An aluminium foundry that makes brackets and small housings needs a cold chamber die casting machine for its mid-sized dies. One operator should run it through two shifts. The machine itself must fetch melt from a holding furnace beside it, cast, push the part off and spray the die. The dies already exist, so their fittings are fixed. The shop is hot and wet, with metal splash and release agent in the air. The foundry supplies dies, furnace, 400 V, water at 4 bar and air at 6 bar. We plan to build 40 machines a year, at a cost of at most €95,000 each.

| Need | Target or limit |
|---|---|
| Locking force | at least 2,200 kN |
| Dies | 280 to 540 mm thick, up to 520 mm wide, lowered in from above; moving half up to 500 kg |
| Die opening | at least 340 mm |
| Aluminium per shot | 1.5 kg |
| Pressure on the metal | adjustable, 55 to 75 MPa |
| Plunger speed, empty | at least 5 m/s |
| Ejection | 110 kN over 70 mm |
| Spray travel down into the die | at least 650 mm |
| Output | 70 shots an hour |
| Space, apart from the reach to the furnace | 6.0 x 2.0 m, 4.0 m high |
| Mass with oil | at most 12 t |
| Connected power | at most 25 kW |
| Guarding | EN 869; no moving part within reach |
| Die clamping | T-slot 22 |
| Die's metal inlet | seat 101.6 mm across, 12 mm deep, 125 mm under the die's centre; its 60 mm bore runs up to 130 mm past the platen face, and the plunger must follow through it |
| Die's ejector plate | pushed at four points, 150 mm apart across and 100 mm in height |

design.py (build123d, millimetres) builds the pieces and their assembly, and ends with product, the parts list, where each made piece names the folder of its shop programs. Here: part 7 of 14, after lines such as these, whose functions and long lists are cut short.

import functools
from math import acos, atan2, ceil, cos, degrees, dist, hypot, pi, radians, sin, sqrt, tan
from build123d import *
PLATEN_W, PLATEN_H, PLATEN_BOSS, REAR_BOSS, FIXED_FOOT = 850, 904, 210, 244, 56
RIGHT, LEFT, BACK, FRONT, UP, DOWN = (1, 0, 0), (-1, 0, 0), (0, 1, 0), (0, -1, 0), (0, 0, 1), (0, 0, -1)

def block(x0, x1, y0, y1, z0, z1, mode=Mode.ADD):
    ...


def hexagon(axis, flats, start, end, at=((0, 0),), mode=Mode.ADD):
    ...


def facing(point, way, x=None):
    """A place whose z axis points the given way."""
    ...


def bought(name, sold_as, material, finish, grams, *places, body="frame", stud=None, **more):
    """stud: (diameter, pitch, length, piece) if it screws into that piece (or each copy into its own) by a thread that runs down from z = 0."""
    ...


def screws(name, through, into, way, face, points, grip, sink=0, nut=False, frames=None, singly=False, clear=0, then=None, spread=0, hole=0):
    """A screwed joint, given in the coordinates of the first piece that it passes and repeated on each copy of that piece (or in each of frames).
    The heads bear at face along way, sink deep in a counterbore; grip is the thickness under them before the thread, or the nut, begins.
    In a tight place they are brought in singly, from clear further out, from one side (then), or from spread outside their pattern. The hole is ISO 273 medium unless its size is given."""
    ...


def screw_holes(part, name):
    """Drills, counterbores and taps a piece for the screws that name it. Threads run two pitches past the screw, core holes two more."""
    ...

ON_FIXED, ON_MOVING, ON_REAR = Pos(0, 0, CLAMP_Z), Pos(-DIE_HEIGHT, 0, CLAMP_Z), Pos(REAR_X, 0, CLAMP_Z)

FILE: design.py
screws("Cap screw M6x16", "Lubricator", "Rear platen", FRONT, -4, [(0, 152), (120, 152), (120, 80)], 4)


@bought("Oil distributor", "metering distributor, 6 outlets, 0.5 cm3, spare ones plugged", "aluminium", "#aebbd6 paint", 220, ON_REAR * facing((255, -PLATEN_W / 2, 112), FRONT), ON_REAR * facing((240, -PLATEN_W / 2, -110), FRONT, UP),
        ON_MOVING * facing((-223, -PLATEN_W / 2, -228), FRONT), body=["rear platen", "rear platen", "moving platen"])
def make_oil_distributor():
    with BuildPart() as p:
        block(-68, 68, -11, 11, 0, 20)
        hexagon("Y", 11, -21, 21, [(x, 10) for x in (-24, 0, 24)])
        hexagon("X", 11, -78, 78, [(0, 10)])
        screw_holes(p.part, "Oil distributor")
    return p.part
